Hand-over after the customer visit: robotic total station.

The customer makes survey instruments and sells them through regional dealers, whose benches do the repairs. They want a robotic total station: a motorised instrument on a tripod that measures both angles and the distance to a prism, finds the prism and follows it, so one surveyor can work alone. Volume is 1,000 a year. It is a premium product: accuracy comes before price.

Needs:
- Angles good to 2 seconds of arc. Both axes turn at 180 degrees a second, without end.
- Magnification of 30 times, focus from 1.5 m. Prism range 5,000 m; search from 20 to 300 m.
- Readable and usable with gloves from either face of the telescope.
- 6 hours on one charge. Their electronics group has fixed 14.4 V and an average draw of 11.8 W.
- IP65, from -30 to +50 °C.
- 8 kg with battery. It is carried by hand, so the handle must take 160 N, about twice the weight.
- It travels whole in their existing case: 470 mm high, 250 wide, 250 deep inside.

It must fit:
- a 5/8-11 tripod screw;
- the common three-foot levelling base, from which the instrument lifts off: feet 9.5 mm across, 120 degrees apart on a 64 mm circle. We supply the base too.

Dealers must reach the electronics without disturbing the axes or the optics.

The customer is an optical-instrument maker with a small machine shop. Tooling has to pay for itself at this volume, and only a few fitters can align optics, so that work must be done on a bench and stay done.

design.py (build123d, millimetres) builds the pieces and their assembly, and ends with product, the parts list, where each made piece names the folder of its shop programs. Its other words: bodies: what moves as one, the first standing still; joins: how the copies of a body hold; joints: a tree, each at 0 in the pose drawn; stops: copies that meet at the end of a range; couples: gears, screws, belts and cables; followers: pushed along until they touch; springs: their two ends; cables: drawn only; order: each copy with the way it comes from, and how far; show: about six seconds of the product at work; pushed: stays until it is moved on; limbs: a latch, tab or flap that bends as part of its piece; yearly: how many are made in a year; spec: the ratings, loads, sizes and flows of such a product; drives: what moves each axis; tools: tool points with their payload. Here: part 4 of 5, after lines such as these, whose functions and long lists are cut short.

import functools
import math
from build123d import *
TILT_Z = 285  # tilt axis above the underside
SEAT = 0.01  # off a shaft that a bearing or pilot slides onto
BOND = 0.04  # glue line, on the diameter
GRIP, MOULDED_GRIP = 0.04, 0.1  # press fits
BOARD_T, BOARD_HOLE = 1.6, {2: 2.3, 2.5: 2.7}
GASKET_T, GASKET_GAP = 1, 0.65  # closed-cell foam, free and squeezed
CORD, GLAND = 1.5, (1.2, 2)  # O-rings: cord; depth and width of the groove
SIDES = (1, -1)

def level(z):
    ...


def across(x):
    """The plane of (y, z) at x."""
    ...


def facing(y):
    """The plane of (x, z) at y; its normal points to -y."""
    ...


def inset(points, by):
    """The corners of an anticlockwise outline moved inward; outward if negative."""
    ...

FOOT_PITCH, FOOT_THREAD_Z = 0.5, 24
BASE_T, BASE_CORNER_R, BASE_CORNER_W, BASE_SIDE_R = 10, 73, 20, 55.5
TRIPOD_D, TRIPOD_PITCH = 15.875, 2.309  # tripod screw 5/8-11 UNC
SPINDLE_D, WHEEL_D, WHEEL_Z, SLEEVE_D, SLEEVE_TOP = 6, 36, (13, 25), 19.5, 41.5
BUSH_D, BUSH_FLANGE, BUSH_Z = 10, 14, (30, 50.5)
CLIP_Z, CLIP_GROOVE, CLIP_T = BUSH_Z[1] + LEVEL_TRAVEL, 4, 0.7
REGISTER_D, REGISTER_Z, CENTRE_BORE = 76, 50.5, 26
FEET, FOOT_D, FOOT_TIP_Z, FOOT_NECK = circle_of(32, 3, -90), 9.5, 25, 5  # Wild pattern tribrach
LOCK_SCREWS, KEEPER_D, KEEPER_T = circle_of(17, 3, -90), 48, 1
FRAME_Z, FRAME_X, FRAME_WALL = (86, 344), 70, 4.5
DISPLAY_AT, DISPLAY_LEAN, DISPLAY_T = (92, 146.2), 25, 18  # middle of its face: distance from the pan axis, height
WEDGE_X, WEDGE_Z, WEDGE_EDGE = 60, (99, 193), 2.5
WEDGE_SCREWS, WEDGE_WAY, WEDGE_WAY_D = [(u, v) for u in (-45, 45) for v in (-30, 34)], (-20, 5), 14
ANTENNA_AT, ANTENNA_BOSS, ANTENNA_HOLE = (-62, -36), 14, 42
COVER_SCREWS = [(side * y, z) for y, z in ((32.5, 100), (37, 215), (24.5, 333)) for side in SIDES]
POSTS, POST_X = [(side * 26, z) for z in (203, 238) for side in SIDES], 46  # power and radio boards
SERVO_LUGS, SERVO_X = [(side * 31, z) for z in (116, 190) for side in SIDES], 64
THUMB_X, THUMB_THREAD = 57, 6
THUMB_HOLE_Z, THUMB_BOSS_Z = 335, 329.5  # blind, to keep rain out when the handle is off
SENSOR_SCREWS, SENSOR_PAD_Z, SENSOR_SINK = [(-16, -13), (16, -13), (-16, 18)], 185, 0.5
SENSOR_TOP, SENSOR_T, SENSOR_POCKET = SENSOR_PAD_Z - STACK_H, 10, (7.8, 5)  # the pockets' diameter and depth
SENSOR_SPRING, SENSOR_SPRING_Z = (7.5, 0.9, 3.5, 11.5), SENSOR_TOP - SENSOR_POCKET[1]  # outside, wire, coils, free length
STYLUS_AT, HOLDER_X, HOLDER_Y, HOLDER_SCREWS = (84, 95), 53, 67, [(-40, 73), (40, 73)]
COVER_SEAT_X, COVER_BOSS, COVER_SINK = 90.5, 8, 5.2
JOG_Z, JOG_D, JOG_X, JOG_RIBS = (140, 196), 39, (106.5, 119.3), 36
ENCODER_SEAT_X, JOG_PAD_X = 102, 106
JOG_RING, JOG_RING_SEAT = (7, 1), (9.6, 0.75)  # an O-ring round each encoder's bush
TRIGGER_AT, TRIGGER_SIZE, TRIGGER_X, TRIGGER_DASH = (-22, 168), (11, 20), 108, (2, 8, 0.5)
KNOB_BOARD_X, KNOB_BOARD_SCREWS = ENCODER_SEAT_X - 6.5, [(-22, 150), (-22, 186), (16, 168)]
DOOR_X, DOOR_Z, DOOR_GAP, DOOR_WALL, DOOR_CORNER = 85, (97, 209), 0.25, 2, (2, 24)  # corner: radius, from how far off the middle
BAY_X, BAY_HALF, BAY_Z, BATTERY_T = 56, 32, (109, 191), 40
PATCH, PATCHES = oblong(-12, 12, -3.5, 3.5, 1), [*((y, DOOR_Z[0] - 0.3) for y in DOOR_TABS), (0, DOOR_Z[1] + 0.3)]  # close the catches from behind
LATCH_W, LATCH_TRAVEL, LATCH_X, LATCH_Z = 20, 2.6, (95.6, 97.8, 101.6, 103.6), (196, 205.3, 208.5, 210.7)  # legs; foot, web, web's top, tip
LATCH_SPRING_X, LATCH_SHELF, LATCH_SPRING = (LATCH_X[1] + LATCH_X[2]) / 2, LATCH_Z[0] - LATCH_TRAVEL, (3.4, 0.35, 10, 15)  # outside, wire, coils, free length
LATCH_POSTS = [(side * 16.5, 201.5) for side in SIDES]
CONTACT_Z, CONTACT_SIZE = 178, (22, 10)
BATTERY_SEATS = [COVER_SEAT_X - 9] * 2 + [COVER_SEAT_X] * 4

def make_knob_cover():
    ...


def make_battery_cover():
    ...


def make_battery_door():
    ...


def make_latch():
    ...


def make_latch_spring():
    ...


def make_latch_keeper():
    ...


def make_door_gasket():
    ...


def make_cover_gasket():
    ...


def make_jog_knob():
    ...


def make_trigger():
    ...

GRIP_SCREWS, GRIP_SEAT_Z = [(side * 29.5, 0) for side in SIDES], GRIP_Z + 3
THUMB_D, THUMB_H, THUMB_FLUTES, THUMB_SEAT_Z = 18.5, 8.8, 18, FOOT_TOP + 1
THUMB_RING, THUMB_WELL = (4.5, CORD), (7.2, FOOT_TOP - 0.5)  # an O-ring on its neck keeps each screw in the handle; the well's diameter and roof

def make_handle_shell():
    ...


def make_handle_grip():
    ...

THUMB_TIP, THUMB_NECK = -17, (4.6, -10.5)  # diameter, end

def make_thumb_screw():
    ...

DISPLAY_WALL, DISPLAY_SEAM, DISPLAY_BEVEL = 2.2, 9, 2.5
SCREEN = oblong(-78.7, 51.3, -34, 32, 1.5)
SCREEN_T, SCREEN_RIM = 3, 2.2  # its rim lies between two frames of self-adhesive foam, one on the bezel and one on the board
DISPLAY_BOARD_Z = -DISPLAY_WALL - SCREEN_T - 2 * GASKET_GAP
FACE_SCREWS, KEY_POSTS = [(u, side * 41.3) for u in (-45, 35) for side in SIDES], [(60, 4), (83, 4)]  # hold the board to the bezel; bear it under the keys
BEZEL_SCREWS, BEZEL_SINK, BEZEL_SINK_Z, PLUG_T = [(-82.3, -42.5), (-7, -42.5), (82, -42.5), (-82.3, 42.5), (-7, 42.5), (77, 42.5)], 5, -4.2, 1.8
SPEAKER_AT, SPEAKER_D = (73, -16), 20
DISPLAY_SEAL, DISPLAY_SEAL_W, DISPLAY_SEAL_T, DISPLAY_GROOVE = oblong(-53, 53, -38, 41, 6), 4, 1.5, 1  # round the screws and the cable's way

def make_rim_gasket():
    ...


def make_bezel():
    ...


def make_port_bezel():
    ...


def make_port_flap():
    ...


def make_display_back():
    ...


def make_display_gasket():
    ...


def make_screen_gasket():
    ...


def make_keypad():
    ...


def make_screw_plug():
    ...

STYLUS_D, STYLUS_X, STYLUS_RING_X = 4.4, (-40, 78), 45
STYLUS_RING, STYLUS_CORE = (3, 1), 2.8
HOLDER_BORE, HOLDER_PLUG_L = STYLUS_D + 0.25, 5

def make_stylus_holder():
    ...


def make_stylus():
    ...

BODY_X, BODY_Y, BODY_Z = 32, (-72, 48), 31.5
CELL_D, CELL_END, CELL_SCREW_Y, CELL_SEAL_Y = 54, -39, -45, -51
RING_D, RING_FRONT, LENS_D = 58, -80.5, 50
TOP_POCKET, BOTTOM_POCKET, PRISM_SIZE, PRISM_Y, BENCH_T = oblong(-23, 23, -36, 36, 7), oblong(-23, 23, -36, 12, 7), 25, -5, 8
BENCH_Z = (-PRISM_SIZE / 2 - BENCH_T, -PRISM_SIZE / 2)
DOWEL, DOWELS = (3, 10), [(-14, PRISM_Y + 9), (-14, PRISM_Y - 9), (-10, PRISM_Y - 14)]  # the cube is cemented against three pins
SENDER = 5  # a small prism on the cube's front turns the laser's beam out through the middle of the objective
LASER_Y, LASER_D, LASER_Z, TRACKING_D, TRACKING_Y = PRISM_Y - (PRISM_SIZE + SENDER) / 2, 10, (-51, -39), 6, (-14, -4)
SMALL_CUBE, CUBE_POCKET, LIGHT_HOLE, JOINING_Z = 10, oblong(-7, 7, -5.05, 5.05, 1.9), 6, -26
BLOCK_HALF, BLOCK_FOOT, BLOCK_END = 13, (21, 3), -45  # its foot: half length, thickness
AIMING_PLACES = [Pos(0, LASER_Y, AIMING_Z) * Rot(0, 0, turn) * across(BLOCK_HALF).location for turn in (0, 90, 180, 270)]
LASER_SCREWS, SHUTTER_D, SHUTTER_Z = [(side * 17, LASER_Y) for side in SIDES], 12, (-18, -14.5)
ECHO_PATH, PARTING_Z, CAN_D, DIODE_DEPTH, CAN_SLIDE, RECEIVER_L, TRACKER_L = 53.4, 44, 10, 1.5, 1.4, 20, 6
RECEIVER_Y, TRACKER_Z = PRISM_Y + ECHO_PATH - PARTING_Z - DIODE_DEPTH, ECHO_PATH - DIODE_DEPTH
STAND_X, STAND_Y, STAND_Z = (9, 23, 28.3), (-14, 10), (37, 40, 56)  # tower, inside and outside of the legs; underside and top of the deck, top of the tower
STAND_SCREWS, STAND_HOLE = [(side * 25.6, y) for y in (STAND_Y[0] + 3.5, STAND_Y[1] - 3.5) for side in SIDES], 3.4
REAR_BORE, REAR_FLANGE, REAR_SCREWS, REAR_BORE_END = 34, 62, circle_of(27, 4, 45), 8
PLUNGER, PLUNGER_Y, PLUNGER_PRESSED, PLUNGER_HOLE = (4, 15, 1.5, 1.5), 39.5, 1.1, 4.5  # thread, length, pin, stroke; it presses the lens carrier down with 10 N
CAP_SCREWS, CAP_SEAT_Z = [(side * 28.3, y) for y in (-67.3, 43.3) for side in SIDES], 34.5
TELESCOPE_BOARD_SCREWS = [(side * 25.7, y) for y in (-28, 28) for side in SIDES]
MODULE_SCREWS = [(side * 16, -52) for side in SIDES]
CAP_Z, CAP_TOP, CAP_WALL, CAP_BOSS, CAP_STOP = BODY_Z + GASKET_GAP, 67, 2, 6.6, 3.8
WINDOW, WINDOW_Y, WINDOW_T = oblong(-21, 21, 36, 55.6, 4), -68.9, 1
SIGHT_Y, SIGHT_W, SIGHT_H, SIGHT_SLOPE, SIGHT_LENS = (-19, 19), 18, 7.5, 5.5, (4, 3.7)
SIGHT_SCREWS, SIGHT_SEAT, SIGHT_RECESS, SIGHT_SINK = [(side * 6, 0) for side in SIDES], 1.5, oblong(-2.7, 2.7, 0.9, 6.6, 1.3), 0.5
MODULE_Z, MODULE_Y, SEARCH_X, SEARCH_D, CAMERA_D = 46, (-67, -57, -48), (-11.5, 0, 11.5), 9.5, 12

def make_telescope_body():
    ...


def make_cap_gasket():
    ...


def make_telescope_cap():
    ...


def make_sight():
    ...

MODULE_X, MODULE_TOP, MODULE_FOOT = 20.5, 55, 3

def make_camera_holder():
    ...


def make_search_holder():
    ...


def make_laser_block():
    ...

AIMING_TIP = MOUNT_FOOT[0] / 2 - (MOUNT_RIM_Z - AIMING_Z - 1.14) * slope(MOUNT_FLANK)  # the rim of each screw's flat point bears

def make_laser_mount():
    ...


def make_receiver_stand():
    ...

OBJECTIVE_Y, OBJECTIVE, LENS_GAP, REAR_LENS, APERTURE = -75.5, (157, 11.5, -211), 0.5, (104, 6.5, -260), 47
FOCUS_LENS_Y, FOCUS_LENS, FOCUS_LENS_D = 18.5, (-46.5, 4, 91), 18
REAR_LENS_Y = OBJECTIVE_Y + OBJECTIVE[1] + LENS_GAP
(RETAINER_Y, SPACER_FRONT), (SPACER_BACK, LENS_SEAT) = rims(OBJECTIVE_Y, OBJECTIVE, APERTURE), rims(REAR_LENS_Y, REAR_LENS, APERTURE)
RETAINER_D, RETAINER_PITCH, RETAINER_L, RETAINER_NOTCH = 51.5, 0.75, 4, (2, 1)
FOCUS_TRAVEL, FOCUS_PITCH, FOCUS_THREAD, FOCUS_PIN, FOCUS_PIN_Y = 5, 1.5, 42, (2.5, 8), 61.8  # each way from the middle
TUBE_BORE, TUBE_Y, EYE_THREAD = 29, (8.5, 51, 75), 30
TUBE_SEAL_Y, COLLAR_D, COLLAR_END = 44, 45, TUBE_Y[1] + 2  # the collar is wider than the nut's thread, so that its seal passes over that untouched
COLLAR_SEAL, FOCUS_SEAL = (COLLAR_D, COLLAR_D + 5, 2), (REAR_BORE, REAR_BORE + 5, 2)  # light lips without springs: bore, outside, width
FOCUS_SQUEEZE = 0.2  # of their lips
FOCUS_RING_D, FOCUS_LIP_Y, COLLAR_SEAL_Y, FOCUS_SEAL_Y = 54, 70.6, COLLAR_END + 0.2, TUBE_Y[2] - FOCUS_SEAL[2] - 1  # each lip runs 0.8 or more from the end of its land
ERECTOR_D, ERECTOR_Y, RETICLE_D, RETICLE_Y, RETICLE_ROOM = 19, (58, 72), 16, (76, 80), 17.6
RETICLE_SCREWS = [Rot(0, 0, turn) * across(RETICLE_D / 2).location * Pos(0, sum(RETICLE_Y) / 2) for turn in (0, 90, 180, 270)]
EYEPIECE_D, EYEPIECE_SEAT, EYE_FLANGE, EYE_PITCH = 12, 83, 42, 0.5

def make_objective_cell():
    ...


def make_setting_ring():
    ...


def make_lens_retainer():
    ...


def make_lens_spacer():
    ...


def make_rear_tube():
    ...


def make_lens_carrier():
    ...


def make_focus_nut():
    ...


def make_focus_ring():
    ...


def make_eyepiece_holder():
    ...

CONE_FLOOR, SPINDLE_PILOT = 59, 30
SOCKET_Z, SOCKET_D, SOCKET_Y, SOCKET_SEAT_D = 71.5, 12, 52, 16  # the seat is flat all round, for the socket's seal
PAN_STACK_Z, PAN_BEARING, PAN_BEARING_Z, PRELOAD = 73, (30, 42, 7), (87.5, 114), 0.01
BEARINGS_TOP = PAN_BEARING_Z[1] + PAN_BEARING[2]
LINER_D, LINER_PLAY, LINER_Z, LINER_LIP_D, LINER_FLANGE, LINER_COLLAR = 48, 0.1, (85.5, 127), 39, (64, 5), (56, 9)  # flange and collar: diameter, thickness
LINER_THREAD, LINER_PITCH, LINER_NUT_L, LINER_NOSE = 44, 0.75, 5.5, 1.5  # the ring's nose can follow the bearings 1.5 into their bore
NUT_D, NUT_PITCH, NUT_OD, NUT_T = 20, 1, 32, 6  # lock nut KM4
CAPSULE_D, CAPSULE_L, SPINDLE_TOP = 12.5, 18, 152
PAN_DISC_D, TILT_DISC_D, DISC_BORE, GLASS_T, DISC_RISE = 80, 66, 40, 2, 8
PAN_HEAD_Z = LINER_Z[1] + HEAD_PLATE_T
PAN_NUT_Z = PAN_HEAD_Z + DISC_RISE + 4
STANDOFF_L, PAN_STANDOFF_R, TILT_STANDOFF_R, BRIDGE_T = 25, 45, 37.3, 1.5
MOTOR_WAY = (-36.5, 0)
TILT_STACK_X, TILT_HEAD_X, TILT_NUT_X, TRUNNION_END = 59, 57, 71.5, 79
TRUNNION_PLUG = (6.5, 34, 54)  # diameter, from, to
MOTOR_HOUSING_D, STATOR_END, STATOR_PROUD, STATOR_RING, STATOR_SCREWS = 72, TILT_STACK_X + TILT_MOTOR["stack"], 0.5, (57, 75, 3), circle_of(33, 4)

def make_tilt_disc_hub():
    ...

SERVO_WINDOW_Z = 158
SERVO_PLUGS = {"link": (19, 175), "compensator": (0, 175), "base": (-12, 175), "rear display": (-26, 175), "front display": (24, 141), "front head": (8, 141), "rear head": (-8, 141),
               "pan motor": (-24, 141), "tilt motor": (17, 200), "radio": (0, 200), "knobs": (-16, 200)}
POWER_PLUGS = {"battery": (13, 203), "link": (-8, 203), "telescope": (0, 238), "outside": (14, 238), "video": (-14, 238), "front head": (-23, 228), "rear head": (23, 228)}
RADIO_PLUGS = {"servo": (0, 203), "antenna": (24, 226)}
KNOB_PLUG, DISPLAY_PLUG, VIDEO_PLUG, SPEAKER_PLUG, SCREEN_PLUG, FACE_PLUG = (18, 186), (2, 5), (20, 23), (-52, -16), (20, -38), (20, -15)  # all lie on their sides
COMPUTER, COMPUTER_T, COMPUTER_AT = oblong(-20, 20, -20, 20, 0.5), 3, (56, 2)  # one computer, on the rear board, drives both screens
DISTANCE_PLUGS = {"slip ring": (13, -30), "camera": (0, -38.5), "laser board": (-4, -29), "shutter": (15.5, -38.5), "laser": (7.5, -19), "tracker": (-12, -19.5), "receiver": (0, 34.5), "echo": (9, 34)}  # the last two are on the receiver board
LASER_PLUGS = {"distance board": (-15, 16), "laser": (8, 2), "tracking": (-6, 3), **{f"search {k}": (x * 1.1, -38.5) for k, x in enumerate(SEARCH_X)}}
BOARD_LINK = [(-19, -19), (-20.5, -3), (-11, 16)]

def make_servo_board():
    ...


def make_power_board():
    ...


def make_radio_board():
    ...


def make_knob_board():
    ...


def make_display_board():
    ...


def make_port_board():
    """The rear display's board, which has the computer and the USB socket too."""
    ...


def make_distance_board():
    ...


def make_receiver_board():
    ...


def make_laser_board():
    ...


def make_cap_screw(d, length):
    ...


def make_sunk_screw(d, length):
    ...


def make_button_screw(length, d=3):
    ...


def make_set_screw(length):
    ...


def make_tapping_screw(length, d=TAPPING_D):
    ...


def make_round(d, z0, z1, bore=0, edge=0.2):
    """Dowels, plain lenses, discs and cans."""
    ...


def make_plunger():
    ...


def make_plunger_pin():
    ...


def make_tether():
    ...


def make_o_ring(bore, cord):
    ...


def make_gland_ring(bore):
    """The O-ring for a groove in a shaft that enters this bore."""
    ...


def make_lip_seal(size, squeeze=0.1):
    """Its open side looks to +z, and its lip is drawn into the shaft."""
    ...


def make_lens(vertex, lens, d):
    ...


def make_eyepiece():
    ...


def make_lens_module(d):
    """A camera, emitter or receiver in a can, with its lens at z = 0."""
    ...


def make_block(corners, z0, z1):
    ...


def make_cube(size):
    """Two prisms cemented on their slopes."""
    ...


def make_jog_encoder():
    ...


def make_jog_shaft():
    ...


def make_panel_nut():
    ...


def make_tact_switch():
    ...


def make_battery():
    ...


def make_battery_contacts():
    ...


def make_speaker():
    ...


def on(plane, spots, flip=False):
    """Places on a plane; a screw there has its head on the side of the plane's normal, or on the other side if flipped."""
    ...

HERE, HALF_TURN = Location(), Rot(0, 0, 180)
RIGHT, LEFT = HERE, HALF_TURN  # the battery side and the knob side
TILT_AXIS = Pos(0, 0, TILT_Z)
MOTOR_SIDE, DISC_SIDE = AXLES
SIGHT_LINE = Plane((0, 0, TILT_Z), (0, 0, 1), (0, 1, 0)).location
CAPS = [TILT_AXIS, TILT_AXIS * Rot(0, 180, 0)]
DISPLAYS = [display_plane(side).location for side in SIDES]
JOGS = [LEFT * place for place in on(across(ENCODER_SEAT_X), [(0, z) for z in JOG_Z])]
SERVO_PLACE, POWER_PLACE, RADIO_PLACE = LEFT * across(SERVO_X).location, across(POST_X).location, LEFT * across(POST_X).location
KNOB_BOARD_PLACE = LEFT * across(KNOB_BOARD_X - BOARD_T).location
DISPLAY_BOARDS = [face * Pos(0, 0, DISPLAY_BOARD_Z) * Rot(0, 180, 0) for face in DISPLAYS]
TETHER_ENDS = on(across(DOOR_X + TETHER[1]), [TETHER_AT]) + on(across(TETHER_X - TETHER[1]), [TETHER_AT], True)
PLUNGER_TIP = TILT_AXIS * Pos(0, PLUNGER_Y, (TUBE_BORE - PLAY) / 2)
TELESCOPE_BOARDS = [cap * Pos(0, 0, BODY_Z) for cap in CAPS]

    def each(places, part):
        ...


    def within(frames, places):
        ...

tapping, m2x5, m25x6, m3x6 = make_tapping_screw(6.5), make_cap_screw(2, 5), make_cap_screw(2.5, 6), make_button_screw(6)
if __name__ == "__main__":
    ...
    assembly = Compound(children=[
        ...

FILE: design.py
        *each(within([MOTOR_SIDE], on(level(STATOR_END + STATOR_RING[2]), STATOR_SCREWS)), make_cap_screw(2.5, 8)),  # Stator screw
        DISC_SIDE * make_tilt_disc_hub(),  # Tilt disc hub-1
        DISC_SIDE * Pos(0, 0, TILT_HEAD_X + DISC_RISE) * make_round(TILT_DISC_D, 0, GLASS_T, DISC_BORE, 0.3),  # Tilt code disc-1
        TILT_AXIS * make_telescope_body(),  # Telescope body-1
        SIGHT_LINE * make_setting_ring(),  # Setting ring-1
        SIGHT_LINE * make_objective_cell(),  # Objective cell-1
        SIGHT_LINE * Pos(0, 0, CELL_SEAL_Y) * make_gland_ring(CELL_D),  # Cell seal-1
        SIGHT_LINE * make_lens(OBJECTIVE_Y, OBJECTIVE, LENS_D),  # Objective-1
        SIGHT_LINE * make_lens_spacer(),  # Lens spacer-1
        SIGHT_LINE * make_lens(REAR_LENS_Y, REAR_LENS, LENS_D),  # Rear lens-1
        SIGHT_LINE * make_lens_retainer(),  # Lens retainer-1
        *each(within(CAPS, [Pos(0, CELL_SCREW_Y, CELL_D / 2 - SEAT + 4)]), make_set_screw(4)),  # Cell set screw
        TILT_AXIS * Pos(0, PRISM_Y, 0) * make_cube(PRISM_SIZE),  # Beam splitter-1
        TILT_AXIS * Pos(0, LASER_Y, 0) * make_cube(SENDER),  # Sending prism-1
        *each(within([TILT_AXIS], on(level(BENCH_Z[0] + 0.5), DOWELS)), make_round(DOWEL[0], 0, DOWEL[1])),  # Prism pin
        TILT_AXIS * make_laser_block(),  # Laser block-1

        TILT_AXIS * Pos(0, LASER_Y, JOINING_Z) * make_cube(SMALL_CUBE),  # Joining cube-1
        SIGHT_LINE * Pos(JOINING_Z, 0, 0) * make_round(TRACKING_D - BOND, *TRACKING_Y, edge=0.3),  # Tracking laser-1
        TILT_AXIS * Pos(0, LASER_Y, 0) * make_laser_mount(),  # Laser mount-1
        TILT_AXIS * Pos(0, LASER_Y, 0) * make_round(LASER_D, *LASER_Z, edge=0.4),  # Distance laser-1
        *each([TILT_AXIS * place * Pos(0, 0, AIMING_TIP + 5 - BLOCK_HALF) for place in AIMING_PLACES], make_set_screw(5)),  # Aiming screw
        *each(within([TILT_AXIS], on(level(BENCH_Z[0] - BLOCK_FOOT[1]), LASER_SCREWS, True)), make_button_screw(8)),  # Laser screw
        TILT_AXIS * Pos(0, LASER_Y, 0) * make_round(SHUTTER_D - BOND, *SHUTTER_Z, SENDER),  # Shutter-1
        TILT_AXIS * make_receiver_stand(),  # Receiver stand-1
        TILT_AXIS * Pos(0, PRISM_Y, PARTING_Z) * make_cube(SMALL_CUBE),  # Parting cube-1
        SIGHT_LINE * Pos(PARTING_Z, 0, RECEIVER_Y) * make_round(CAN_D - BOND, 0, RECEIVER_L, edge=0.4),  # Receiver-1
        TILT_AXIS * Pos(0, PRISM_Y, TRACKER_Z) * make_round(CAN_D - BOND, 0, TRACKER_L, edge=0.4),  # Tracking sensor-1
        *each(within([TILT_AXIS], on(level(STAND_Z[1]), STAND_SCREWS)), make_cap_screw(2.5, 14)),  # Stand screw
        SIGHT_LINE * make_rear_tube(),  # Rear tube-1
        SIGHT_LINE * Pos(0, 0, TUBE_SEAL_Y) * make_gland_ring(REAR_BORE),  # Tube seal-1
        SIGHT_LINE * Pos(0, 0, COLLAR_SEAL_Y) * Rot(180, 0, 0) * make_lip_seal(COLLAR_SEAL, FOCUS_SQUEEZE),  # Collar seal-1
        *each(within([SIGHT_LINE], on(level(TUBE_Y[1]), REAR_SCREWS)), make_sunk_screw(3, 8)),  # Rear tube screw
        SIGHT_LINE * make_lens_carrier(),  # Lens carrier-1
        SIGHT_LINE * make_lens(FOCUS_LENS_Y, FOCUS_LENS, FOCUS_LENS_D),  # Focusing lens-1
        PLUNGER_TIP * Pos(0, 0, PLUNGER[3] - PLUNGER_PRESSED) * make_plunger(),  # Plunger-1
        PLUNGER_TIP * make_plunger_pin(),  # Plunger pin-1
        SIGHT_LINE * make_focus_nut(),  # Focus nut-1
        SIGHT_LINE * on(across(11.8), [(0, FOCUS_PIN_Y)])[0] * make_round(FOCUS_PIN[0], 0, FOCUS_PIN[1]),  # Focus pin-1
        SIGHT_LINE * make_focus_ring(),  # Focus ring-1
        SIGHT_LINE * Pos(0, 0, FOCUS_SEAL_Y) * make_lip_seal(FOCUS_SEAL, FOCUS_SQUEEZE),  # Focus seal-1
        SIGHT_LINE * make_eyepiece_holder(),  # Eyepiece holder-1
        SIGHT_LINE * make_round(ERECTOR_D, *ERECTOR_Y, edge=0.4),  # Erecting prism-1
        SIGHT_LINE * make_round(RETICLE_D, *RETICLE_Y, edge=0.3),  # Reticle-1
        *each([SIGHT_LINE * place * Pos(0, 0, 12) for place in RETICLE_SCREWS], make_set_screw(12)),  # Reticle screw
        SIGHT_LINE * make_eyepiece(),  # Eyepiece-1
        TELESCOPE_BOARDS[0] * make_distance_board(),  # Distance board-1
        TELESCOPE_BOARDS[0] * make_receiver_board(),  # Receiver board-1
        TELESCOPE_BOARDS[1] * make_laser_board(),  # Laser board-1
        *each(within(TELESCOPE_BOARDS, on(level(BOARD_T), TELESCOPE_BOARD_SCREWS)), m2x5),  # Telescope board screw
        CAPS[0] * make_camera_holder(),  # Camera holder-1
        CAPS[1] * make_search_holder(),  # Search holder-1
        *each(within(CAPS, on(level(BODY_Z + MODULE_FOOT), MODULE_SCREWS)), make_cap_screw(2, 6)),  # Holder screw
        CAPS[0] * on(facing(MODULE_Y[0]), [(0, MODULE_Z)], True)[0] * make_lens_module(CAMERA_D),  # Camera-1
        *each(within(CAPS[1:], on(facing(MODULE_Y[0]), [(SEARCH_X[0], MODULE_Z)], True)), make_lens_module(SEARCH_D)),  # Fan laser
        *each(within(CAPS[1:], on(facing(MODULE_Y[0]), [(SEARCH_X[1], MODULE_Z)], True)), make_lens_module(SEARCH_D)),  # Guide light
        *each(within(CAPS[1:], on(facing(MODULE_Y[0]), [(SEARCH_X[2], MODULE_Z)], True)), make_lens_module(SEARCH_D)),  # Search receiver
        *each(TELESCOPE_BOARDS, make_cap_gasket()),  # Cap gasket
        *each(CAPS, make_telescope_cap()),  # Telescope cap
        *each(within(CAPS, [facing(WINDOW_Y + 0.2).location]), make_block(inset(WINDOW, 0.1), 0, WINDOW_T)),  # Window
        *each(within(CAPS, on(level(CAP_SEAT_Z), CAP_SCREWS)), make_cap_screw(2, 8)),  # Cap screw
        *each(within(CAPS, [Pos(0, 0, CAP_TOP)]), make_sight()),  # Sight
        *each(within(CAPS, on(facing(SIGHT_Y[1] - 1), [(0, CAP_TOP + SIGHT_LENS[1])])), make_round(SIGHT_LENS[0] - BOND, 0, SIGHT_Y[1] - SIGHT_Y[0] - 1.5)),  # Sight lens
        *each(within(CAPS, on(level(CAP_TOP + SIGHT_SEAT), SIGHT_SCREWS)), tapping),  # Sight screw
        SERVO_PLACE * make_servo_board(),  # Servo board-1
        POWER_PLACE * make_power_board(),  # Power board-1
        RADIO_PLACE * make_radio_board(),  # Radio board-1
        *each(within([SERVO_PLACE], on(level(BOARD_T), SERVO_LUGS)) + within([RADIO_PLACE, POWER_PLACE], on(level(BOARD_T), POSTS)), m25x6),  # Board screw
        *each(within([LEFT, RIGHT], [across(FRAME_X).location]), make_cover_gasket()),  # Cover gasket
        LEFT * make_knob_cover(),  # Knob cover-1
        RIGHT * make_battery_cover(),  # Battery cover-1
        *each(within([LEFT], on(across(COVER_SEAT_X), COVER_SCREWS)) + on(across(COVER_SEAT_X), COVER_SCREWS[2:]), make_cap_screw(2.5, 25)),  # Cover screw
        *each(on(across(BATTERY_SEATS[0]), COVER_SCREWS[:2]), make_cap_screw(2.5, 16)),  # Short cover screw
        KNOB_BOARD_PLACE * make_knob_board(),  # Knob board-1
        *each(within([KNOB_BOARD_PLACE], on(level(0), KNOB_BOARD_SCREWS, True)), tapping),  # Knob board screw
        *each(JOGS, make_jog_encoder()),  # Jog encoder
        *each(JOGS, make_jog_shaft()),  # Jog shaft
        *each(within(JOGS, [Pos(0, 0, JOG_RING_SEAT[1] / 2)]), make_o_ring(*JOG_RING)),  # Jog ring
        *each(within(JOGS, [Pos(0, 0, JOG_PAD_X - 1.5 - ENCODER_SEAT_X)]), make_panel_nut()),  # Jog nut
        *each(within(JOGS, [Pos(0, 0, JOG_X[0] - ENCODER_SEAT_X)]), make_jog_knob()),  # Jog knob
        KNOB_BOARD_PLACE * Pos(*TRIGGER_AT, BOARD_T) * make_tact_switch(),  # Trigger switch-1
        LEFT * make_trigger(),  # Trigger-1
        HERE * make_battery_contacts(),  # Battery contacts-1
        *each(on(across(DOOR_X - DOOR_WALL), PATCHES, True), make_block(PATCH, 0, 1)),  # Catch patch
        across(DOOR_X).location * make_door_gasket(),  # Door gasket-1
        HERE * make_battery(),  # Battery-1
        HERE * make_battery_door(),  # Battery door-1
        HERE * make_tether(),  # Door tether-1
        *each(TETHER_ENDS, make_tapping_screw(4.5)),  # Tether screw
        HERE * make_latch(),  # Latch-1
        Pos(LATCH_SPRING_X, 0, LATCH_SHELF) * make_latch_spring(),  # Latch spring-1
        across(LATCH_X[0] - 0.1 - KEEPER_T).location * make_latch_keeper(),  # Latch keeper-1
        *each(on(across(LATCH_X[0] - 0.1 - KEEPER_T), LATCH_POSTS, True), tapping),  # Latch screw
        *each(within(DISPLAYS, [Pos(0, 0, DISPLAY_GROOVE - DISPLAY_SEAL_T - DISPLAY_T)]), make_display_gasket()),  # Display gasket
        *each(DISPLAYS, make_display_back()),  # Display back
        *each(within(DISPLAYS, on(level(DISPLAY_WALL - DISPLAY_T), WEDGE_SCREWS)), make_button_screw(8)),  # Display screw
        *each(within(DISPLAYS, [Pos(*SPEAKER_AT, DISPLAY_WALL - DISPLAY_T)]), make_speaker()),  # Speaker
        DISPLAY_BOARDS[0] * make_display_board(),  # Display board-1
        DISPLAY_BOARDS[1] * make_port_board(),  # Port board-1
        DISPLAY_BOARDS[1] * Pos(*COMPUTER_AT, BOARD_T) * make_block(COMPUTER, 0, COMPUTER_T),  # Computer-1
        DISPLAYS[0] * make_bezel(),  # Bezel-1
        DISPLAYS[1] * make_port_bezel(),  # Port bezel-1
        *each(DISPLAYS, make_rim_gasket()),  # Rim gasket
        DISPLAYS[1] * make_port_flap(),  # Port flap-1
        *each(DISPLAYS, make_block(inset(SCREEN, -SCREEN_RIM), DISPLAY_BOARD_Z + GASKET_GAP, -DISPLAY_WALL - GASKET_GAP)),  # Screen
        *each(within(DISPLAYS, [Pos(0, 0, -DISPLAY_WALL - (GASKET_T + GASKET_GAP) / 2), Pos(0, 0, DISPLAY_BOARD_Z)]), make_screen_gasket()),  # Screen gasket
        *each(within(DISPLAYS, on(level(DISPLAY_BOARD_Z - BOARD_T), FACE_SCREWS, True)), tapping),  # Face screw
        *each(DISPLAYS, make_keypad()),  # Keypad
        *each(within(DISPLAYS, on(level(BEZEL_SINK_Z), BEZEL_SCREWS)), make_tapping_screw(9.5)),  # Bezel screw
        *each(within(DISPLAYS, on(level(0), BEZEL_SCREWS)), make_screw_plug()),  # Screw plug
        *each([HALF_TURN, HERE], make_stylus_holder()),  # Stylus holder
        *each(within([HALF_TURN, HERE], on(level(WEDGE_Z[0] - 2.5), HOLDER_SCREWS, True)), m3x6),  # Stylus holder screw
        *each(within([HALF_TURN, HERE], on(across(0), [STYLUS_AT], True)), make_stylus()),  # Stylus
        *each(within([HALF_TURN, HERE], on(across(-STYLUS_RING_X), [STYLUS_AT])), make_o_ring(*STYLUS_RING)),  # Stylus ring
        *each(within([HALF_TURN, HERE], on(across(HOLDER_X - HOLDER_PLUG_L), [STYLUS_AT])), make_round(HOLDER_BORE + GRIP, 0, HOLDER_PLUG_L)),  # Holder plug
        HERE * make_handle_grip(),  # Handle grip-1
        HERE * make_handle_shell(),  # Handle shell-1
        *each(on(level(GRIP_SEAT_Z), GRIP_SCREWS, True), make_tapping_screw(9.5, 2.9)),  # Grip screw
        *each([Pos(side * THUMB_X, 0, THUMB_SEAT_Z) for side in SIDES], make_thumb_screw()),  # Thumb screw
        *each([Pos(side * THUMB_X, 0, THUMB_WELL[1] - CORD / 2) for side in SIDES], make_o_ring(*THUMB_RING)),  # Thumb ring
    ])


# ---------------------------------------------------------------- product
DARK, LIGHT, BLACK = "#5c5d5f paint", "#86888b paint", "#1d1d1f anodised"
ALUMINIUM, STAINLESS, HARD_STAINLESS, ALLOY_STEEL, SHELL, FOAM = "aluminium 6061-T6", "stainless steel 303", "stainless steel 420", "alloy steel 42CrMo4", "PC-ABS", ("foam", "black rubber")
MADE = {
    "Base plate": (ALUMINIUM, BLACK), "Tripod disc": (STAINLESS, "blackened steel"), "Thrust pad": (HARD_STAINLESS, "steel"), "Foot screw": (HARD_STAINLESS, "blackened steel"), "Foot wheel": (ALUMINIUM, BLACK),
    "Foot bush": ("brass C360", "brass"), "Dust cap": (ALUMINIUM, BLACK), "Upper plate": (ALUMINIUM, BLACK), "Lock ring": ("stainless steel 304", "steel"), "Lock keeper": ("stainless steel 304", "steel"),
    "Lock knob": (ALUMINIUM, BLACK), "Locating foot": (STAINLESS, "blackened steel"), "Cone": (ALUMINIUM, BLACK), "Pan spindle": (ALLOY_STEEL, "ground steel"), "Pan sleeve": (ALUMINIUM, "aluminium"), "Pan spacer": (ALLOY_STEEL, "steel"),
    "Head plate": ("aluminium 5052-H32", "aluminium"), "Pan disc hub": (HARD_STAINLESS, "steel"), "Bridge": ("stainless steel 304", "steel"), "Frame": ("aluminium A356", DARK),
    "Trunnion": (STAINLESS, "ground steel"), "Motor housing": (ALUMINIUM, BLACK), "Encoder housing": (ALUMINIUM, BLACK), "Rotor hub": (ALUMINIUM, "aluminium"), "Tilt disc hub": (HARD_STAINLESS, "steel"),
    "Telescope body": (ALUMINIUM, "#454648 paint"), "Objective cell": (ALUMINIUM, "#353637 anodised"), "Lens retainer": (ALUMINIUM, BLACK), "Rear tube": (STAINLESS, "blackened steel"), "Lens carrier": ("brass C360", "brass"),
    "Focus nut": ("brass C360", "brass"), "Focus ring": (ALUMINIUM, BLACK), "Eyepiece holder": (ALUMINIUM, BLACK), "Camera holder": (ALUMINIUM, BLACK), "Search holder": (ALUMINIUM, BLACK),
    "Telescope cap": (SHELL, DARK), "Sight": (ALUMINIUM, BLACK), "Cover gasket": FOAM, "Knob cover": (SHELL, LIGHT), "Battery cover": (SHELL, LIGHT), "Battery door": (SHELL, LIGHT),
    "Latch": ("acetal (POM)", "#77797c plastic"), "Latch spring": ("stainless steel 304", "steel"), "Latch keeper": ("stainless steel 304", "steel"), "Jog knob": (SHELL, "#48494b plastic"),
    "Trigger": ("silicone", "#ff4a1c plastic"), "Display back": (SHELL, DARK), "Bezel": (SHELL, DARK), "Port bezel": (SHELL, DARK), "Port flap": ("silicone", "#525355 plastic"),
    "Keypad": ("silicone", "#b9c4cf plastic"), "Screw plug": ("silicone", "#5c5d5f plastic"), "Stylus holder": ("aluminium 6063-T6", DARK), "Stylus": (SHELL, "#3a3b3d plastic"),
    "Handle grip": ("PA6-GF30", DARK), "Handle shell": ("PA6-GF30", LIGHT), "Thumb screw": (STAINLESS, "blackened steel"), "Cap gasket": FOAM, "Display gasket": FOAM, "Door gasket": FOAM,
    **{f"{name} board": ("FR4", "green") for name in ("Servo", "Power", "Radio", "Knob", "Display", "Port", "Distance", "Receiver", "Laser")},
    "Bush collar": ("brass C360", "brass"), "Outer spacer": (ALLOY_STEEL, "steel"), "Stator ring": ("stainless steel 304", "steel"), "Lens spacer": (ALUMINIUM, BLACK), "Screen gasket": FOAM,
    "Ball cup": ("brass C360", "brass"), "Compensator spring": ("stainless steel 304", "steel"), "Pan liner": (ALLOY_STEEL, "ground steel"), "Liner nut": (ALLOY_STEEL, "steel"), "Setting ring": (ALUMINIUM, "aluminium"),
    "Receiver stand": (ALUMINIUM, BLACK), "Laser block": (ALUMINIUM, BLACK), "Laser mount": ("brass C360", "brass")}
SCREWS = {  # all of stainless steel
    "Tripod disc screw": "ISO4762 M2.5x5", "Pad screw": "ISO7380 M2.5x6", "Wheel set screw": "ISO4026 M3x6", "Take-up screw": "ISO4026 M3x3", "Keeper screw": "ISO7380 M3x8", "Plummet screw": "ISO4762 M2x6",
    "Clip screw": "ISO7380 M3x6", "Spindle screw": "ISO4762 M4x10", "Sleeve screw": "ISO4762 M4x12", "Head plate screw": "ISO7380 M3x8", "Read head screw": "ISO4762 M2x18", "Bridge screw": "ISO7380 M3x6",
    "Compensator screw": "ISO10642 M4x20", "Vial screw": "ISO7380 M2.5x8", "Trunnion screw": "ISO7380 M3x6", "Housing screw": "ISO4762 M3x12", "Stator screw": "ISO4762 M2.5x8", "Cell set screw": "ISO4026 M3x4",
    "Laser screw": "ISO7380 M3x8", "Rear tube screw": "ISO10642 M3x8", "Reticle screw": "ISO4026 M3x12", "Telescope board screw": "ISO4762 M2x5", "Holder screw": "ISO4762 M2x6", "Cap screw": "ISO4762 M2x8",
    "Sight screw": "TAPPING 2.2x6.5", "Board screw": "ISO4762 M2.5x6", "Cover screw": "ISO4762 M2.5x25", "Short cover screw": "ISO4762 M2.5x16", "Knob board screw": "TAPPING 2.2x6.5", "Tether screw": "TAPPING 2.2x4.5",
    "Latch screw": "TAPPING 2.2x6.5", "Display screw": "ISO7380 M3x8", "Face screw": "TAPPING 2.2x6.5", "Bezel screw": "TAPPING 2.2x9.5", "Stylus holder screw": "ISO7380 M3x6", "Grip screw": "TAPPING 2.9x9.5",
    "Liner screw": "ISO4762 M3x10", "Stand screw": "ISO4762 M2.5x14", "Aiming screw": "ISO4026 M3x5"}
STANDARD = {
    **{name: f"{size} A2" for name, size in SCREWS.items()}, "Stop clip": "DIN6799 4", "Prism pin": "ISO2338 3x10", "Focus pin": "ISO2338 2.5x8", "Lock knob ring": "ORING 9.5x1.5", "Plummet ring": "ORING 14x1.5",
    "Cell seal": "ORING 51.5x1.5", "Tube seal": "ORING 31.5x1.5", "Jog ring": "ORING 7x1", "Stylus ring": "ORING 3x1", "Thumb ring": "ORING 4.5x1.5",
    "Housing seal": "ORING 40.5x1.5", "Trunnion seal": "ORING 18x1.5"}
PAN_DRIVE = "frameless torque motor 85 x 13, bore 51, 1.4 N m, wound for 14.4 V, 0.8 N m/A, 6 ohm"
TILT_DRIVE = "frameless torque motor 60 x 10, bore 33, 0.5 N m, wound for 14.4 V, 0.4 N m/A, 9.5 ohm"
PAN_BALLS, TILT_BALLS = "angular contact bearing 71806, 30 x 42 x 7, P4, ground flush for pairing, 3.8 kN", "thin section bearing 20 x 32 x 7, precision, 2.3 kN"
SLIP_RING, JOG = "capsule slip ring 12.5 mm, 12 ways, 2 A a way, one pair for USB 2.0", "sealed rotary encoder 11 mm, IP67, no detents, 20 pulses, shaft 15"
SPRING_PLUNGER = "spring plunger M4 x 15, POM pin, slot, 4 to 12 N"
UNITS = {  # bought name, material, finish, grams
    "Circular level": ("circular level 15 mm, 8 minutes", "glass", "#39403a plastic", 3), "Plummet": ("laser plummet 635 nm with height camera, 14 mm, flanged, 5 V 0.4 W", "brass", BLACK, 19),
    "Ball spring": ("crest-to-crest wave spring 16 x 11, stainless, 5.4 free, 41 N at 2.7", "stainless spring steel", "steel", 0.37),
    "Spring stack": ("stack of 8 disc springs DIN 2093 C 8, 8 x 4.2 x 0.2, 3.6 free, 33 N at 2.6", "stainless spring steel", "steel", 0.46),
    "Capstan screw": ("slotted capstan screw DIN 404 M4 x 8, A2", "stainless steel", "blackened steel", 1.9),
    "Plunger": (SPRING_PLUNGER, "stainless steel", "steel", 0.92), "Plunger pin": (SPRING_PLUNGER, "acetal (POM)", "white plastic", 0.05),
    "Pan seal": ("low-friction lip seal without spring 92 x 100 x 4, greased", "rubber NBR", "black rubber", 4),
    "Collar seal": ("lip seal without spring 45 x 50 x 2, greased", "rubber NBR", "black rubber", 0.55), "Focus seal": ("lip seal without spring 34 x 39 x 2, greased", "rubber NBR", "black rubber", 0.4),
    "Holder plug": ("flush blanking plug for a 4.6 mm hole, 5 long", "rubber EPDM", "#5c5d5f plastic", 0.1),
    "Rim gasket": ("dispensed silicone foam bead, cured in its groove", *FOAM, 0.2),
    "Base fuse": ("axial resettable fuse 3 A 30 V, sleeved", "plastic", "yellow plastic", 0.3), "Fuse clip": ("nylon P-clip 3 mm", "PA6", "white plastic", 0.1),
    "Base plug": ("keyed wire-to-wire plug and socket, 8 ways, 3 A a way", "PA6", "white plastic", 1.5), "Door tether": ("polyester webbing 5 x 0.6 x 66, ends sealed and punched", "fabric", "black fabric", 0.2),
    "Lock pin": ("hardened dowel pin 2.5 m6 x 12, steel, ISO 8734", "hardened steel, 60 HRC", "ground steel", 0.46),
    "Knob pin": ("coiled spring pin 3 x 16, ISO 8750", "stainless spring steel", "steel", 0.5),
    "Lock spring": ("wave spring washer for bearing 6205, 51.6 x 43.5 x 0.6, 100 N", "spring steel", "blackened steel", 2.85),
    "Sending prism": ("mirror prism cube 5 mm", "glass", "clear", 0.3), "Catch patch": ("self-adhesive pad 24 x 7 x 1", "rubber EPDM", "black rubber", 0.2),
    "Base socket": ("circular socket M12, 5 pins, IP67, with potted leads and dust cap, 30 V 4 A", "brass", BLACK, 12),
    "Pan rotor": (PAN_DRIVE, "steel ring with neodymium magnets", "nickel", 120), "Pan stator": (PAN_DRIVE, "laminated silicon steel", "steel", 164), "Pan windings": (PAN_DRIVE, "copper, potted", "copper", 168),
    "Tilt rotor": (TILT_DRIVE, "steel ring with neodymium magnets", "nickel", 54), "Tilt stator": (TILT_DRIVE, "laminated silicon steel", "steel", 68), "Tilt windings": (TILT_DRIVE, "copper, potted", "copper", 70),
    "Pan inner ring": (PAN_BALLS, "bearing steel", "ground steel", 10.2), "Pan outer ring": (PAN_BALLS, "bearing steel", "ground steel", 12), "Pan balls": (PAN_BALLS, "steel balls in a brass cage", "brass", 2.8),
    "Tilt inner ring": (TILT_BALLS, "bearing steel", "ground steel", 7), "Tilt outer ring": (TILT_BALLS, "bearing steel", "ground steel", 9), "Tilt balls": (TILT_BALLS, "steel balls in a brass cage", "brass", 2),
    "Pan code disc": ("absolute code disc 80 x 40 x 2, chrome on glass", "glass", "clear", 19), "Tilt code disc": ("absolute code disc 66 x 40 x 2, chrome on glass", "glass", "clear", 11),
    "Read head": ("absolute optical encoder read head, 5 V 0.1 W", "aluminium", BLACK, 6), "Shaft nut": ("slotted lock nut KM4, M20 x 1", "steel", "blackened steel", 19),
    "Slip ring case": (SLIP_RING, "plastic", "black plastic", 5), "Slip ring hub": (SLIP_RING, "plastic", "black plastic", 1), "Standoff": ("hexagon standoff M3 x 25, male and female", "brass", "nickel", 5),
    "Compensator": ("liquid two-axis tilt sensor, 6 minutes, 5 V 0.2 W", "aluminium", BLACK, 55), "Plate vial": ("tubular level vial in its holder, 30 seconds", "glass", "#c9d3b8 plastic", 4),
    "Antenna": ("stub antenna 2.4 GHz, M6 stud", "TPE", "#3a3b3d plastic", 8), "Wave washer": ("wave spring washer for a 32 mm bearing, 60 N", "spring steel", "blackened steel", 0.6),
    "Shaft seal": ("low-friction shaft seal 25 x 32 x 4", "rubber NBR", "black rubber", 2), "Cable bush": ("cable bush 6 x 3 x 10", "rubber EPDM", "black rubber", 0.3), "Key": ("parallel key A 3 x 3 x 10", "steel", "steel", 0.7),
    "Objective": ("cemented doublet 50 mm, FK61 and SF5, coated, focal length within 1 %", "glass", "#7f8cc8 plastic", 73), "Rear lens": ("biconvex lens 50 mm, FK61, coated, focal length within 1 %", "glass", "clear", 32),
    "Beam splitter": ("dichroic beam splitter cube 25 mm, reflects from 670 nm up", "glass", "clear", 39),
    "Joining cube": ("dichroic cube 10 mm, passes 690 nm, reflects 850 nm", "glass", "clear", 2.5), "Parting cube": ("dichroic cube 10 mm, reflects 690 nm, passes 850 nm", "glass", "clear", 2.5),
    "Tracking laser": ("laser diode module 850 nm, 6 mm, with lens and power control, 5 V 0.15 W", "brass", "brass", 1.5),
    "Tracking sensor": ("position sensing diode 4 x 4 with 850 nm filter and amplifiers in a 10 mm can, outputs X, Y and sum, 5 V 0.1 W", "aluminium", "nickel", 1.2),
    "Trunnion plug": ("keyed round wire-to-wire plug and socket 6.5 x 20, 6 ways, 2 A a way, one pair for USB 2.0", "PA6", "black plastic", 1),
    "Distance laser": ("laser diode module 690 nm, 10 mm, with lens, power control and a 150 MHz modulation input, 5 V 0.2 W", "brass", "brass", 5),
    "Shutter": ("bistable mirror shutter 12 mm with a fibre port, 5 V 0.1 A pulses", "aluminium", BLACK, 1),
    "Receiver": ("receiver 200 MHz in a 10 mm can, with 0.5 mm avalanche diode, 690 nm filter, fibre port and gain input, 5 V 0.4 W", "aluminium", "nickel", 4),
    "Focusing lens": ("cemented negative doublet 18 mm, SF6 and LAK8, f -51 mm, coated", "glass", "clear", 5), "Erecting prism": ("Pechan roof prism in a 19 mm mount", "glass", "clear", 9),
    "Reticle": ("etched glass reticle in a 16 mm brass mount with two key slots", "brass", "clear", 3),
    "Eyepiece": ("eyepiece f 8.5 mm with dioptre ring, M12 x 0.5", "aluminium", BLACK, 10), "Camera": ("USB 2.0 camera module 2 megapixels, 12 mm, 5 V 0.5 W", "plastic", "#2a2b2d plastic", 3),
    "Fan laser": ("infrared fan laser module 9.5 mm, 5 V 0.3 W", "plastic", "#2a2b2d plastic", 2), "Guide light": ("red and green LED guide light 9.5 mm, 5 V 0.3 W", "plastic", "#2a2b2d plastic", 2),
    "Search receiver": ("infrared photodiode module 9.5 mm, 5 V 0.1 W", "plastic", "#2a2b2d plastic", 2), "Window": ("coated glass window 42 x 19 x 1", "glass", "clear", 2),

    "Sight lens": ("collimating sight rod 4 mm", "glass", "#3f63d8 plastic", 1.2), "Jog encoder": (JOG, "zinc steel", "zinc steel", 4.5), "Jog shaft": (JOG, "aluminium", "aluminium", 1.2),
    "Jog nut": ("panel nut M7 x 0.75", "steel", "zinc steel", 0.7), "Trigger switch": ("sealed SMD key switch, IP67, 6 mm square, 5 high, 1.6 N", "plastic", "black plastic", 0.3),
    "Battery contacts": ("battery contact block, 5 sprung pins, 5 A", "PBT", "black plastic", 2), "Battery": ("keyed lithium-ion battery pack 14.4 V 4.9 Ah with protection circuit and thermistor", "plastic", "black plastic", 380),
    "Speaker": ("waterproof mylar speaker, IP67, 20 mm, 8 ohm 0.5 W", "steel", "black plastic", 2.4), "Screen": ("LCD with backlight and touch glass, 5.5 inch, 720 x 1440, MIPI DSI, 3 thick, 5 V 0.7 W", "glass", "#121214 plastic", 60),
    "Computer": ("solder-down Android module 40 x 40 x 3, eight cores, 3 GB, two DSI and two USB ports, 5 V 2 W", "FR4 under a steel shield", "nickel", 11)}


def thread(male, d, pitch, start, end, at=(0, 0)):
    return {"male": male, "d": d, "pitch": pitch, "from": [*at, start], "to": [*at, end]}


THREADS = {
    "Capstan screw": [thread(True, 4, 0.7, -8, 0)], "Plunger": [thread(True, PLUNGER[0], 0.7, 0, PLUNGER[1])], "Eyepiece": [thread(True, EYEPIECE_D, EYE_PITCH, RETICLE_Y[1] + 0.5, EYEPIECE_SEAT)],
    "Tripod disc": [thread(False, TRIPOD_D, TRIPOD_PITCH, 0.3, BASE_T)], "Foot screw": [thread(True, SPINDLE_D, FOOT_PITCH, FOOT_THREAD_Z, CLIP_Z)], "Foot bush": [thread(False, SPINDLE_D, FOOT_PITCH, *BUSH_Z)],
    "Locating foot": [thread(True, 6, 1, REGISTER_Z + 2, REGISTER_Z + 9)], "Cone": [*(thread(False, 6, 1, REGISTER_Z, CONE_FLOOR, at) for at in FEET), {"male": False, "d": SOCKET_D, "pitch": 1, "from": [0, SOCKET_Y, SOCKET_Z], "to": [0, SOCKET_Y - 4, SOCKET_Z]}],
    "Pan spindle": [thread(True, NUT_D, NUT_PITCH, PAN_NUT_Z - 2, SPINDLE_TOP)], "Trunnion": [thread(True, NUT_D, NUT_PITCH, TILT_NUT_X - 0.5, TRUNNION_END)], "Shaft nut": [thread(False, NUT_D, NUT_PITCH, 0, NUT_T)],
    "Pan liner": [thread(False, LINER_THREAD, LINER_PITCH, BEARINGS_TOP + LINER_NOSE, LINER_Z[1])], "Liner nut": [thread(True, LINER_THREAD, LINER_PITCH, BEARINGS_TOP + LINER_NOSE, BEARINGS_TOP + LINER_NUT_L)],
    "Objective cell": [thread(False, RETAINER_D, RETAINER_PITCH, RETAINER_Y - 5.5, RETAINER_Y + 1)], "Lens retainer": [thread(True, RETAINER_D, RETAINER_PITCH, RETAINER_Y - RETAINER_L, RETAINER_Y)],
    "Focus nut": [thread(True, FOCUS_THREAD, FOCUS_PITCH, FOCUS_PIN_Y - 3.5, FOCUS_PIN_Y + 3.5)], "Focus ring": [thread(False, FOCUS_THREAD, FOCUS_PITCH, COLLAR_SEAL_Y, FOCUS_LIP_Y - 3)],
    "Rear tube": [thread(False, EYE_THREAD, EYE_PITCH, TUBE_Y[2] - 5, TUBE_Y[2])],
    "Eyepiece holder": [thread(True, EYE_THREAD, EYE_PITCH, TUBE_Y[2] - 5, TUBE_Y[2] - 1.5), thread(False, EYEPIECE_D, EYE_PITCH, RETICLE_Y[1], EYEPIECE_SEAT)],
    "Thumb screw": [thread(True, THUMB_THREAD, 1, THUMB_TIP, THUMB_NECK[1])], "Frame": [thread(False, THUMB_THREAD, 1, THUMB_HOLE_Z, FRAME_Z[1], (side * THUMB_X, 0)) for side in SIDES],
    "Base socket": [thread(True, SOCKET_D, 1, -4.5, 0)], "Antenna": [thread(True, 6, 1, -6, 0)], "Standoff": [thread(True, 3, 0.5, -3, 0), thread(False, 3, 0.5, STANDOFF_L - 8, STANDOFF_L)],
    "Compensator": [thread(False, 4, 0.7, SENSOR_TOP - SENSOR_T, SENSOR_SPRING_Z, at) for at in SENSOR_SCREWS], "Jog encoder": [thread(True, 7, 0.75, 0.5, 7)], "Jog nut": [thread(False, 7, 0.75, 0, 2)]}
PIECES = {**{name: {"folder": name.lower().replace(" ", "_"), "material": material, "finish": finish} for name, (material, finish) in MADE.items()},
          **{name: {"bought": size, "finish": "black rubber" if "ORING" in size else "blackened steel"} for name, size in STANDARD.items()},
          **{name: dict(zip(("bought", "material", "finish", "grams"), unit)) for name, unit in UNITS.items()}}
PIECES["Lock spring"]["flexible"] = True
for name, threads in THREADS.items():
    PIECES[name]["threads"] = threads


def some(name, *numbers):
    return [f"{name}-{k}" for k in numbers]


def all_of(name, count):
    return some(name, *range(1, count + 1))


def one(*names, k=1):
    return [f"{name}-{k}" for name in names]


def pairs(first, second, count, how):
    return [[f"{first}-{k}", f"{second}-{k}", how] for k in range(1, count + 1)]


def spot(place, *point):
    return list((place * Pos(*point)).position)


def put(copies, way=None, travel=40, **more):
    return {"put": copies, **({"from": list(way), "travel": travel} if way else {}), **more}


def group(name, *steps):
    return {"group": name, "steps": list(steps)}


def loom(d, finish, body, *points):
    """A cable through points on one body."""
    spots = [Vector(*p) for p in points]
    ways = [(spots[min(k + 1, len(spots) - 1)] - p).normalized() + (p - spots[max(k - 1, 0)]).normalized() if 0 < k < len(spots) - 1 else spots[k + 1] - p if k == 0 else p - spots[k - 1] for k, p in enumerate(spots)]
    return {"d": d, "finish": finish, "through": [[body, list(p), list(way.normalized())] for p, way in zip(spots, ways)]}


def into(place, at, rise=9):
    """The last points of a cable that comes down into a plug on a board."""
    return [spot(place, *at, BOARD_T + rise), spot(place, *at, BOARD_T + 0.5)]


def lead(d, finish, *points, plug=None):
    """A cable in the telescope, through points about the tilt axis, and down into a plug: the upper (0) or lower board, its name, from how high."""
    end = into(TELESCOPE_BOARDS[plug[0]], (DISTANCE_PLUGS, LASER_PLUGS)[plug[0]][plug[1]], plug[2]) if plug else []
    return loom(d, finish, "telescope", *(spot(TILT_AXIS, *point) for point in points), *end)


def to_servo(name, lane):
    """From inside the frame, through the servo board's window, round into a plug."""
    u, v = SERVO_PLUGS[name]
    return [spot(SERVO_PLACE, lane, SERVO_WINDOW_Z, -9), spot(SERVO_PLACE, lane, SERVO_WINDOW_Z, 10), spot(SERVO_PLACE, (lane + u) / 2, (SERVO_WINDOW_Z + v) / 2, 19), *into(SERVO_PLACE, (u, v))]


def display_lead(side, plug=DISPLAY_PLUG, lane=(-3, 0), bend=-5):
    """Sideways out of a plug on a display's board, and by a lane of the way into the frame."""
    board, (u, v) = DISPLAY_BOARDS[side < 0], (-WEDGE_WAY[0] + lane[0], WEDGE_WAY[1] + lane[1])
    return [spot(board, *plug, BOARD_T + 2), spot(board, (plug[0] + 1.5 * u) / 2.5, (plug[1] + 1.5 * v) / 2.5, BOARD_T + 2.6), spot(DISPLAYS[side < 0], -u, v, -DISPLAY_T), spot(DISPLAYS[side < 0], bend - u, v, -32)]


# Rails: 14.4 V, 2.5 A peak from the battery, or from the base socket through a 3 A resettable fuse, two slip ring ways a pole and a lead of its own to a guard that shuts it out if it is reversed or over 15.6 V; then a 4 A fuse on the power board;
# 5 V, 2 A from the power board's converter; 3.3 V, 0.5 A on each board that needs it. The servo controller measures the supply's volts and the battery's thermistor, and so warns and shuts down in order.
# Pan and tilt motors: three-phase drivers on the servo board, held to 0.5 A steady and 0.75 A peak each, by the red leads. Pan read heads, compensator, jog knobs, trigger, radio and both displays: plugs on the servo board.
# Tilt read heads and the telescope's slip ring: plugs on the power board, and on by the link. Base socket and plummet: through the base plug and the pan slip ring. Lasers, shutter and receivers: distance, receiver and laser boards.
# Camera: a USB pair through the trunnion's plug, the tilt slip ring and the power board to the computer on the rear display's board. Front screen, its touch and its sound: a shielded lead of twisted pairs from that board.
# There is no emergency stop. The display reports a press on the power key, and the servo controller lets go of the drivers' enable line and the main switch, as it does when its watchdog resets it.
CABLES = [
    loom(2.4, "red rubber", "alidade", (BAY_X - 5, 0, CONTACT_Z), (44, 6, CONTACT_Z + 1), (44, 20, CONTACT_Z + 4), (49, 24, 191), (62, 20, 199), (62, 13, 203), spot(POWER_PLACE, *POWER_PLUGS["battery"], BOARD_T + 0.5)),
    loom(2.6, "black rubber", "alidade", spot(POWER_PLACE, *POWER_PLUGS["link"], BOARD_T + 0.5), (60, -12, 203), (59, -22, 198), (47, -29, 188), (32, -30, 178), (-25, -29, 174), (-42, -20, 163), *to_servo("link", 11)),
    loom(2.2, "red rubber", "alidade", (*MOTOR_WAY, PAN_STACK_Z + 18.5), (*MOTOR_WAY, 108), (-42, 16, 124), (-43, 16, 147), *to_servo("pan motor", -15)),
    loom(2, "red rubber", "alidade", (-TILT_STACK_X - 14.5, -8, TILT_Z - 24), (-82, -9, TILT_Z - 32), (-83, -14, 225), (-81, -17, 206), *into(SERVO_PLACE, SERVO_PLUGS["tilt motor"], 7)),
    loom(1.6, "grey rubber", "alidade", (-7, -44, PAN_HEAD_Z + 10), (-22, -41, PAN_HEAD_Z + 14), (-38, -22, 150), (-46, -9, 157), *to_servo("front head", 7)),
    loom(1.6, "grey rubber", "alidade", (-7, 44, PAN_HEAD_Z + 10), (-22, 41, PAN_HEAD_Z + 15), (-36, 22, 157), (-46, 9, 160), *to_servo("rear head", -7)),
    loom(1.6, "grey rubber", "alidade", (-22, -6, SENSOR_TOP - 5), (-32, -5, SENSOR_TOP - 6), (-43, -3, 167), *to_servo("compensator", 3)),
    loom(1.6, "blue rubber", "alidade", (-1, 0, SPINDLE_TOP + 7), (-2.8, 0, SPINDLE_TOP + 11), (-10, 1, SPINDLE_TOP + 12.8), (-36, 3, 162), *to_servo("base", -3)),
    loom(1.8, "red rubber", "alidade", (1, 0, SPINDLE_TOP + 7), (2.8, 0, SPINDLE_TOP + 11), (10, 2, SPINDLE_TOP + 12.8), (26, 16, 166), (38, 28, 178), (47, 29, 188), (59, 27, 199), (64, 22, 220), *into(POWER_PLACE, POWER_PLUGS["outside"])),
    loom(1.6, "grey rubber", "alidade", *display_lead(-1, VIDEO_PLUG, (1.5, 3.8), -5), (30, 42, 156), (35, 18, 162), (35, -12, 168), (38, -29, 176), (47, -31.5, 187), (59, -27, 199), (64, -22, 220),
         *into(POWER_PLACE, POWER_PLUGS["video"])),
    loom(3, "grey rubber", "alidade", *display_lead(-1, FACE_PLUG, (1.5, -3), -3), (29, 40, 150), (30, 18, 159), (29, -14, 161), (14, -38, 158), *display_lead(1, FACE_PLUG, (1.5, -3), 6)[::-1]),
    loom(3, "black rubber", "alidade", *display_lead(1), (-36, -32, 150), (-46, -18, 156), *to_servo("front display", 15)),
    loom(3, "black rubber", "alidade", *display_lead(-1), (14, 50, 152), (-20, 36, 164), (-44, 16, 164), *to_servo("rear display", -11)),
    loom(1.6, "grey rubber", "alidade", *into(RADIO_PLACE, RADIO_PLUGS["servo"], 8)[::-1], (-60, 0, 209), (-70, 0, 212), (-77, 0, 206), *into(SERVO_PLACE, SERVO_PLUGS["radio"], 7)),
    loom(3, "grey rubber", "alidade", spot(KNOB_BOARD_PLACE, *KNOB_PLUG, BOARD_T + 2), spot(KNOB_BOARD_PLACE, KNOB_PLUG[0], KNOB_PLUG[1] + 7, BOARD_T + 2.4), spot(KNOB_BOARD_PLACE, KNOB_PLUG[0], KNOB_PLUG[1] + 13, 0),
         (-87, -10, 196), (-84, 8, 197), *into(SERVO_PLACE, SERVO_PLUGS["knobs"])),
    loom(1.8, "black rubber", "alidade", (*ANTENNA_AT, FRAME_Z[1] - 6), (*ANTENNA_AT, 305), (-62, -38, 285), (-62, -34, 255), (-61, -26, 234), *into(RADIO_PLACE, RADIO_PLUGS["antenna"], 6)),
    *(loom(1.6, "grey rubber", "alidade", (TILT_HEAD_X + 10, side * 37, TILT_Z - 7), (TILT_HEAD_X + 10, side * 36, TILT_Z - 22), (66, side * 27, 240), *into(POWER_PLACE, POWER_PLUGS[name]))
      for side, name in ((-1, "front head"), (1, "rear head"))),
    loom(2, "blue rubber", "alidade", (TRUNNION_END + 7, 0, TILT_Z), (92, 0, TILT_Z - 2), (95, 0, TILT_Z - 12), (93, 0, 247), (87, 0, 240), (78, 0, 240), *into(POWER_PLACE, POWER_PLUGS["telescope"])),
    loom(2, "blue rubber", "telescope", (TRUNNION_END - CAPSULE_L, 0, TILT_Z), (TRUNNION_PLUG[2], 0, TILT_Z)),
    lead(2, "blue rubber", (TRUNNION_PLUG[1], 0, 0), (25, 0, 0), (18.5, -3, 5), (18, -15, 20), (19, -18.5, 30), (19, -18.5, 46), (18, -20, 56), (15, -27, 58), (13, -30, 52), plug=(0, "slip ring", 8)),
    lead(1.4, "grey rubber", (0, MODULE_Y[0] + 13, MODULE_Z), (0, -44.5, MODULE_Z), plug=(0, "camera", 6)),
    loom(1.4, "grey rubber", "telescope", *into(TELESCOPE_BOARDS[0], DISTANCE_PLUGS["laser board"], 8)[::-1],
         *(spot(TILT_AXIS, *point) for point in ((0, -27, 48), (11, -22, 48), (15.5, -20.5, 41), (15.5, -20.5, 28), (15, -12, 8), (16, 1, -10), (16.5, 3, -20), (16.5, 3.5, -41), (16, 10, -48))),
         *into(TELESCOPE_BOARDS[1], LASER_PLUGS["distance board"], 8)),
    lead(1.2, "red rubber", (-1.5, LASER_Y, LASER_Z[0]), (-2, LASER_Y + 2, -56), (-5, -9, -57), (-7.5, 0, -49), plug=(1, "laser", 7)),
    lead(1.2, "red rubber", (0, TRACKING_Y[1], JOINING_Z), (1.5, 1, JOINING_Z), (8, 3, JOINING_Z), (14, 1, -27), (16, 0, -33), (16, 0, -41), (11, 1.5, -46), plug=(1, "tracking", 7)),
    lead(0.8, "black rubber", (1.5, LASER_Y, LASER_Z[0]), (3, LASER_Y + 1, -56), (12, -12, -56), (19.5, 0, -45), (20, 1.5, -33), (20, 1.5, -19), (20, 1, -11), (21, -4, -5), (21, -18, 18), (20.5, -21.5, 28), (19.5, -21.3, 36), (14, -20.5, 39),
         plug=(0, "laser", 4)),
    lead(1, "red rubber", (4, LASER_Y, SHUTTER_Z[1]), (5.5, LASER_Y, -11.8), (15, LASER_Y - 1, -8), (18, -23, 8), (18, -23, 28), (18, -23, 41), (19, -31, 48), plug=(0, "shutter", 10)),
    lead(1.2, "grey rubber", (0, PRISM_Y, TRACKER_Z + TRACKER_L), (-1, PRISM_Y - 1.5, 61.5), (-6, -12, 62), (-11, -18.5, 54), plug=(0, "tracker", 9)),
    lead(1.2, "grey rubber", (0, RECEIVER_Y + RECEIVER_L, PARTING_Z + 2), (0, 29, PARTING_Z + 2), plug=(0, "receiver", 7)),
    lead(0.8, "black rubber", (2, RECEIVER_Y + RECEIVER_L, PARTING_Z - 1), (4, 29, PARTING_Z - 1.5), plug=(0, "echo", 4)),
    loom(1.6, "grey rubber", "telescope", *(spot(TELESCOPE_BOARDS[0], *point, BOARD_T + 2) for point in BOARD_LINK)),  # joins the distance and receiver boards
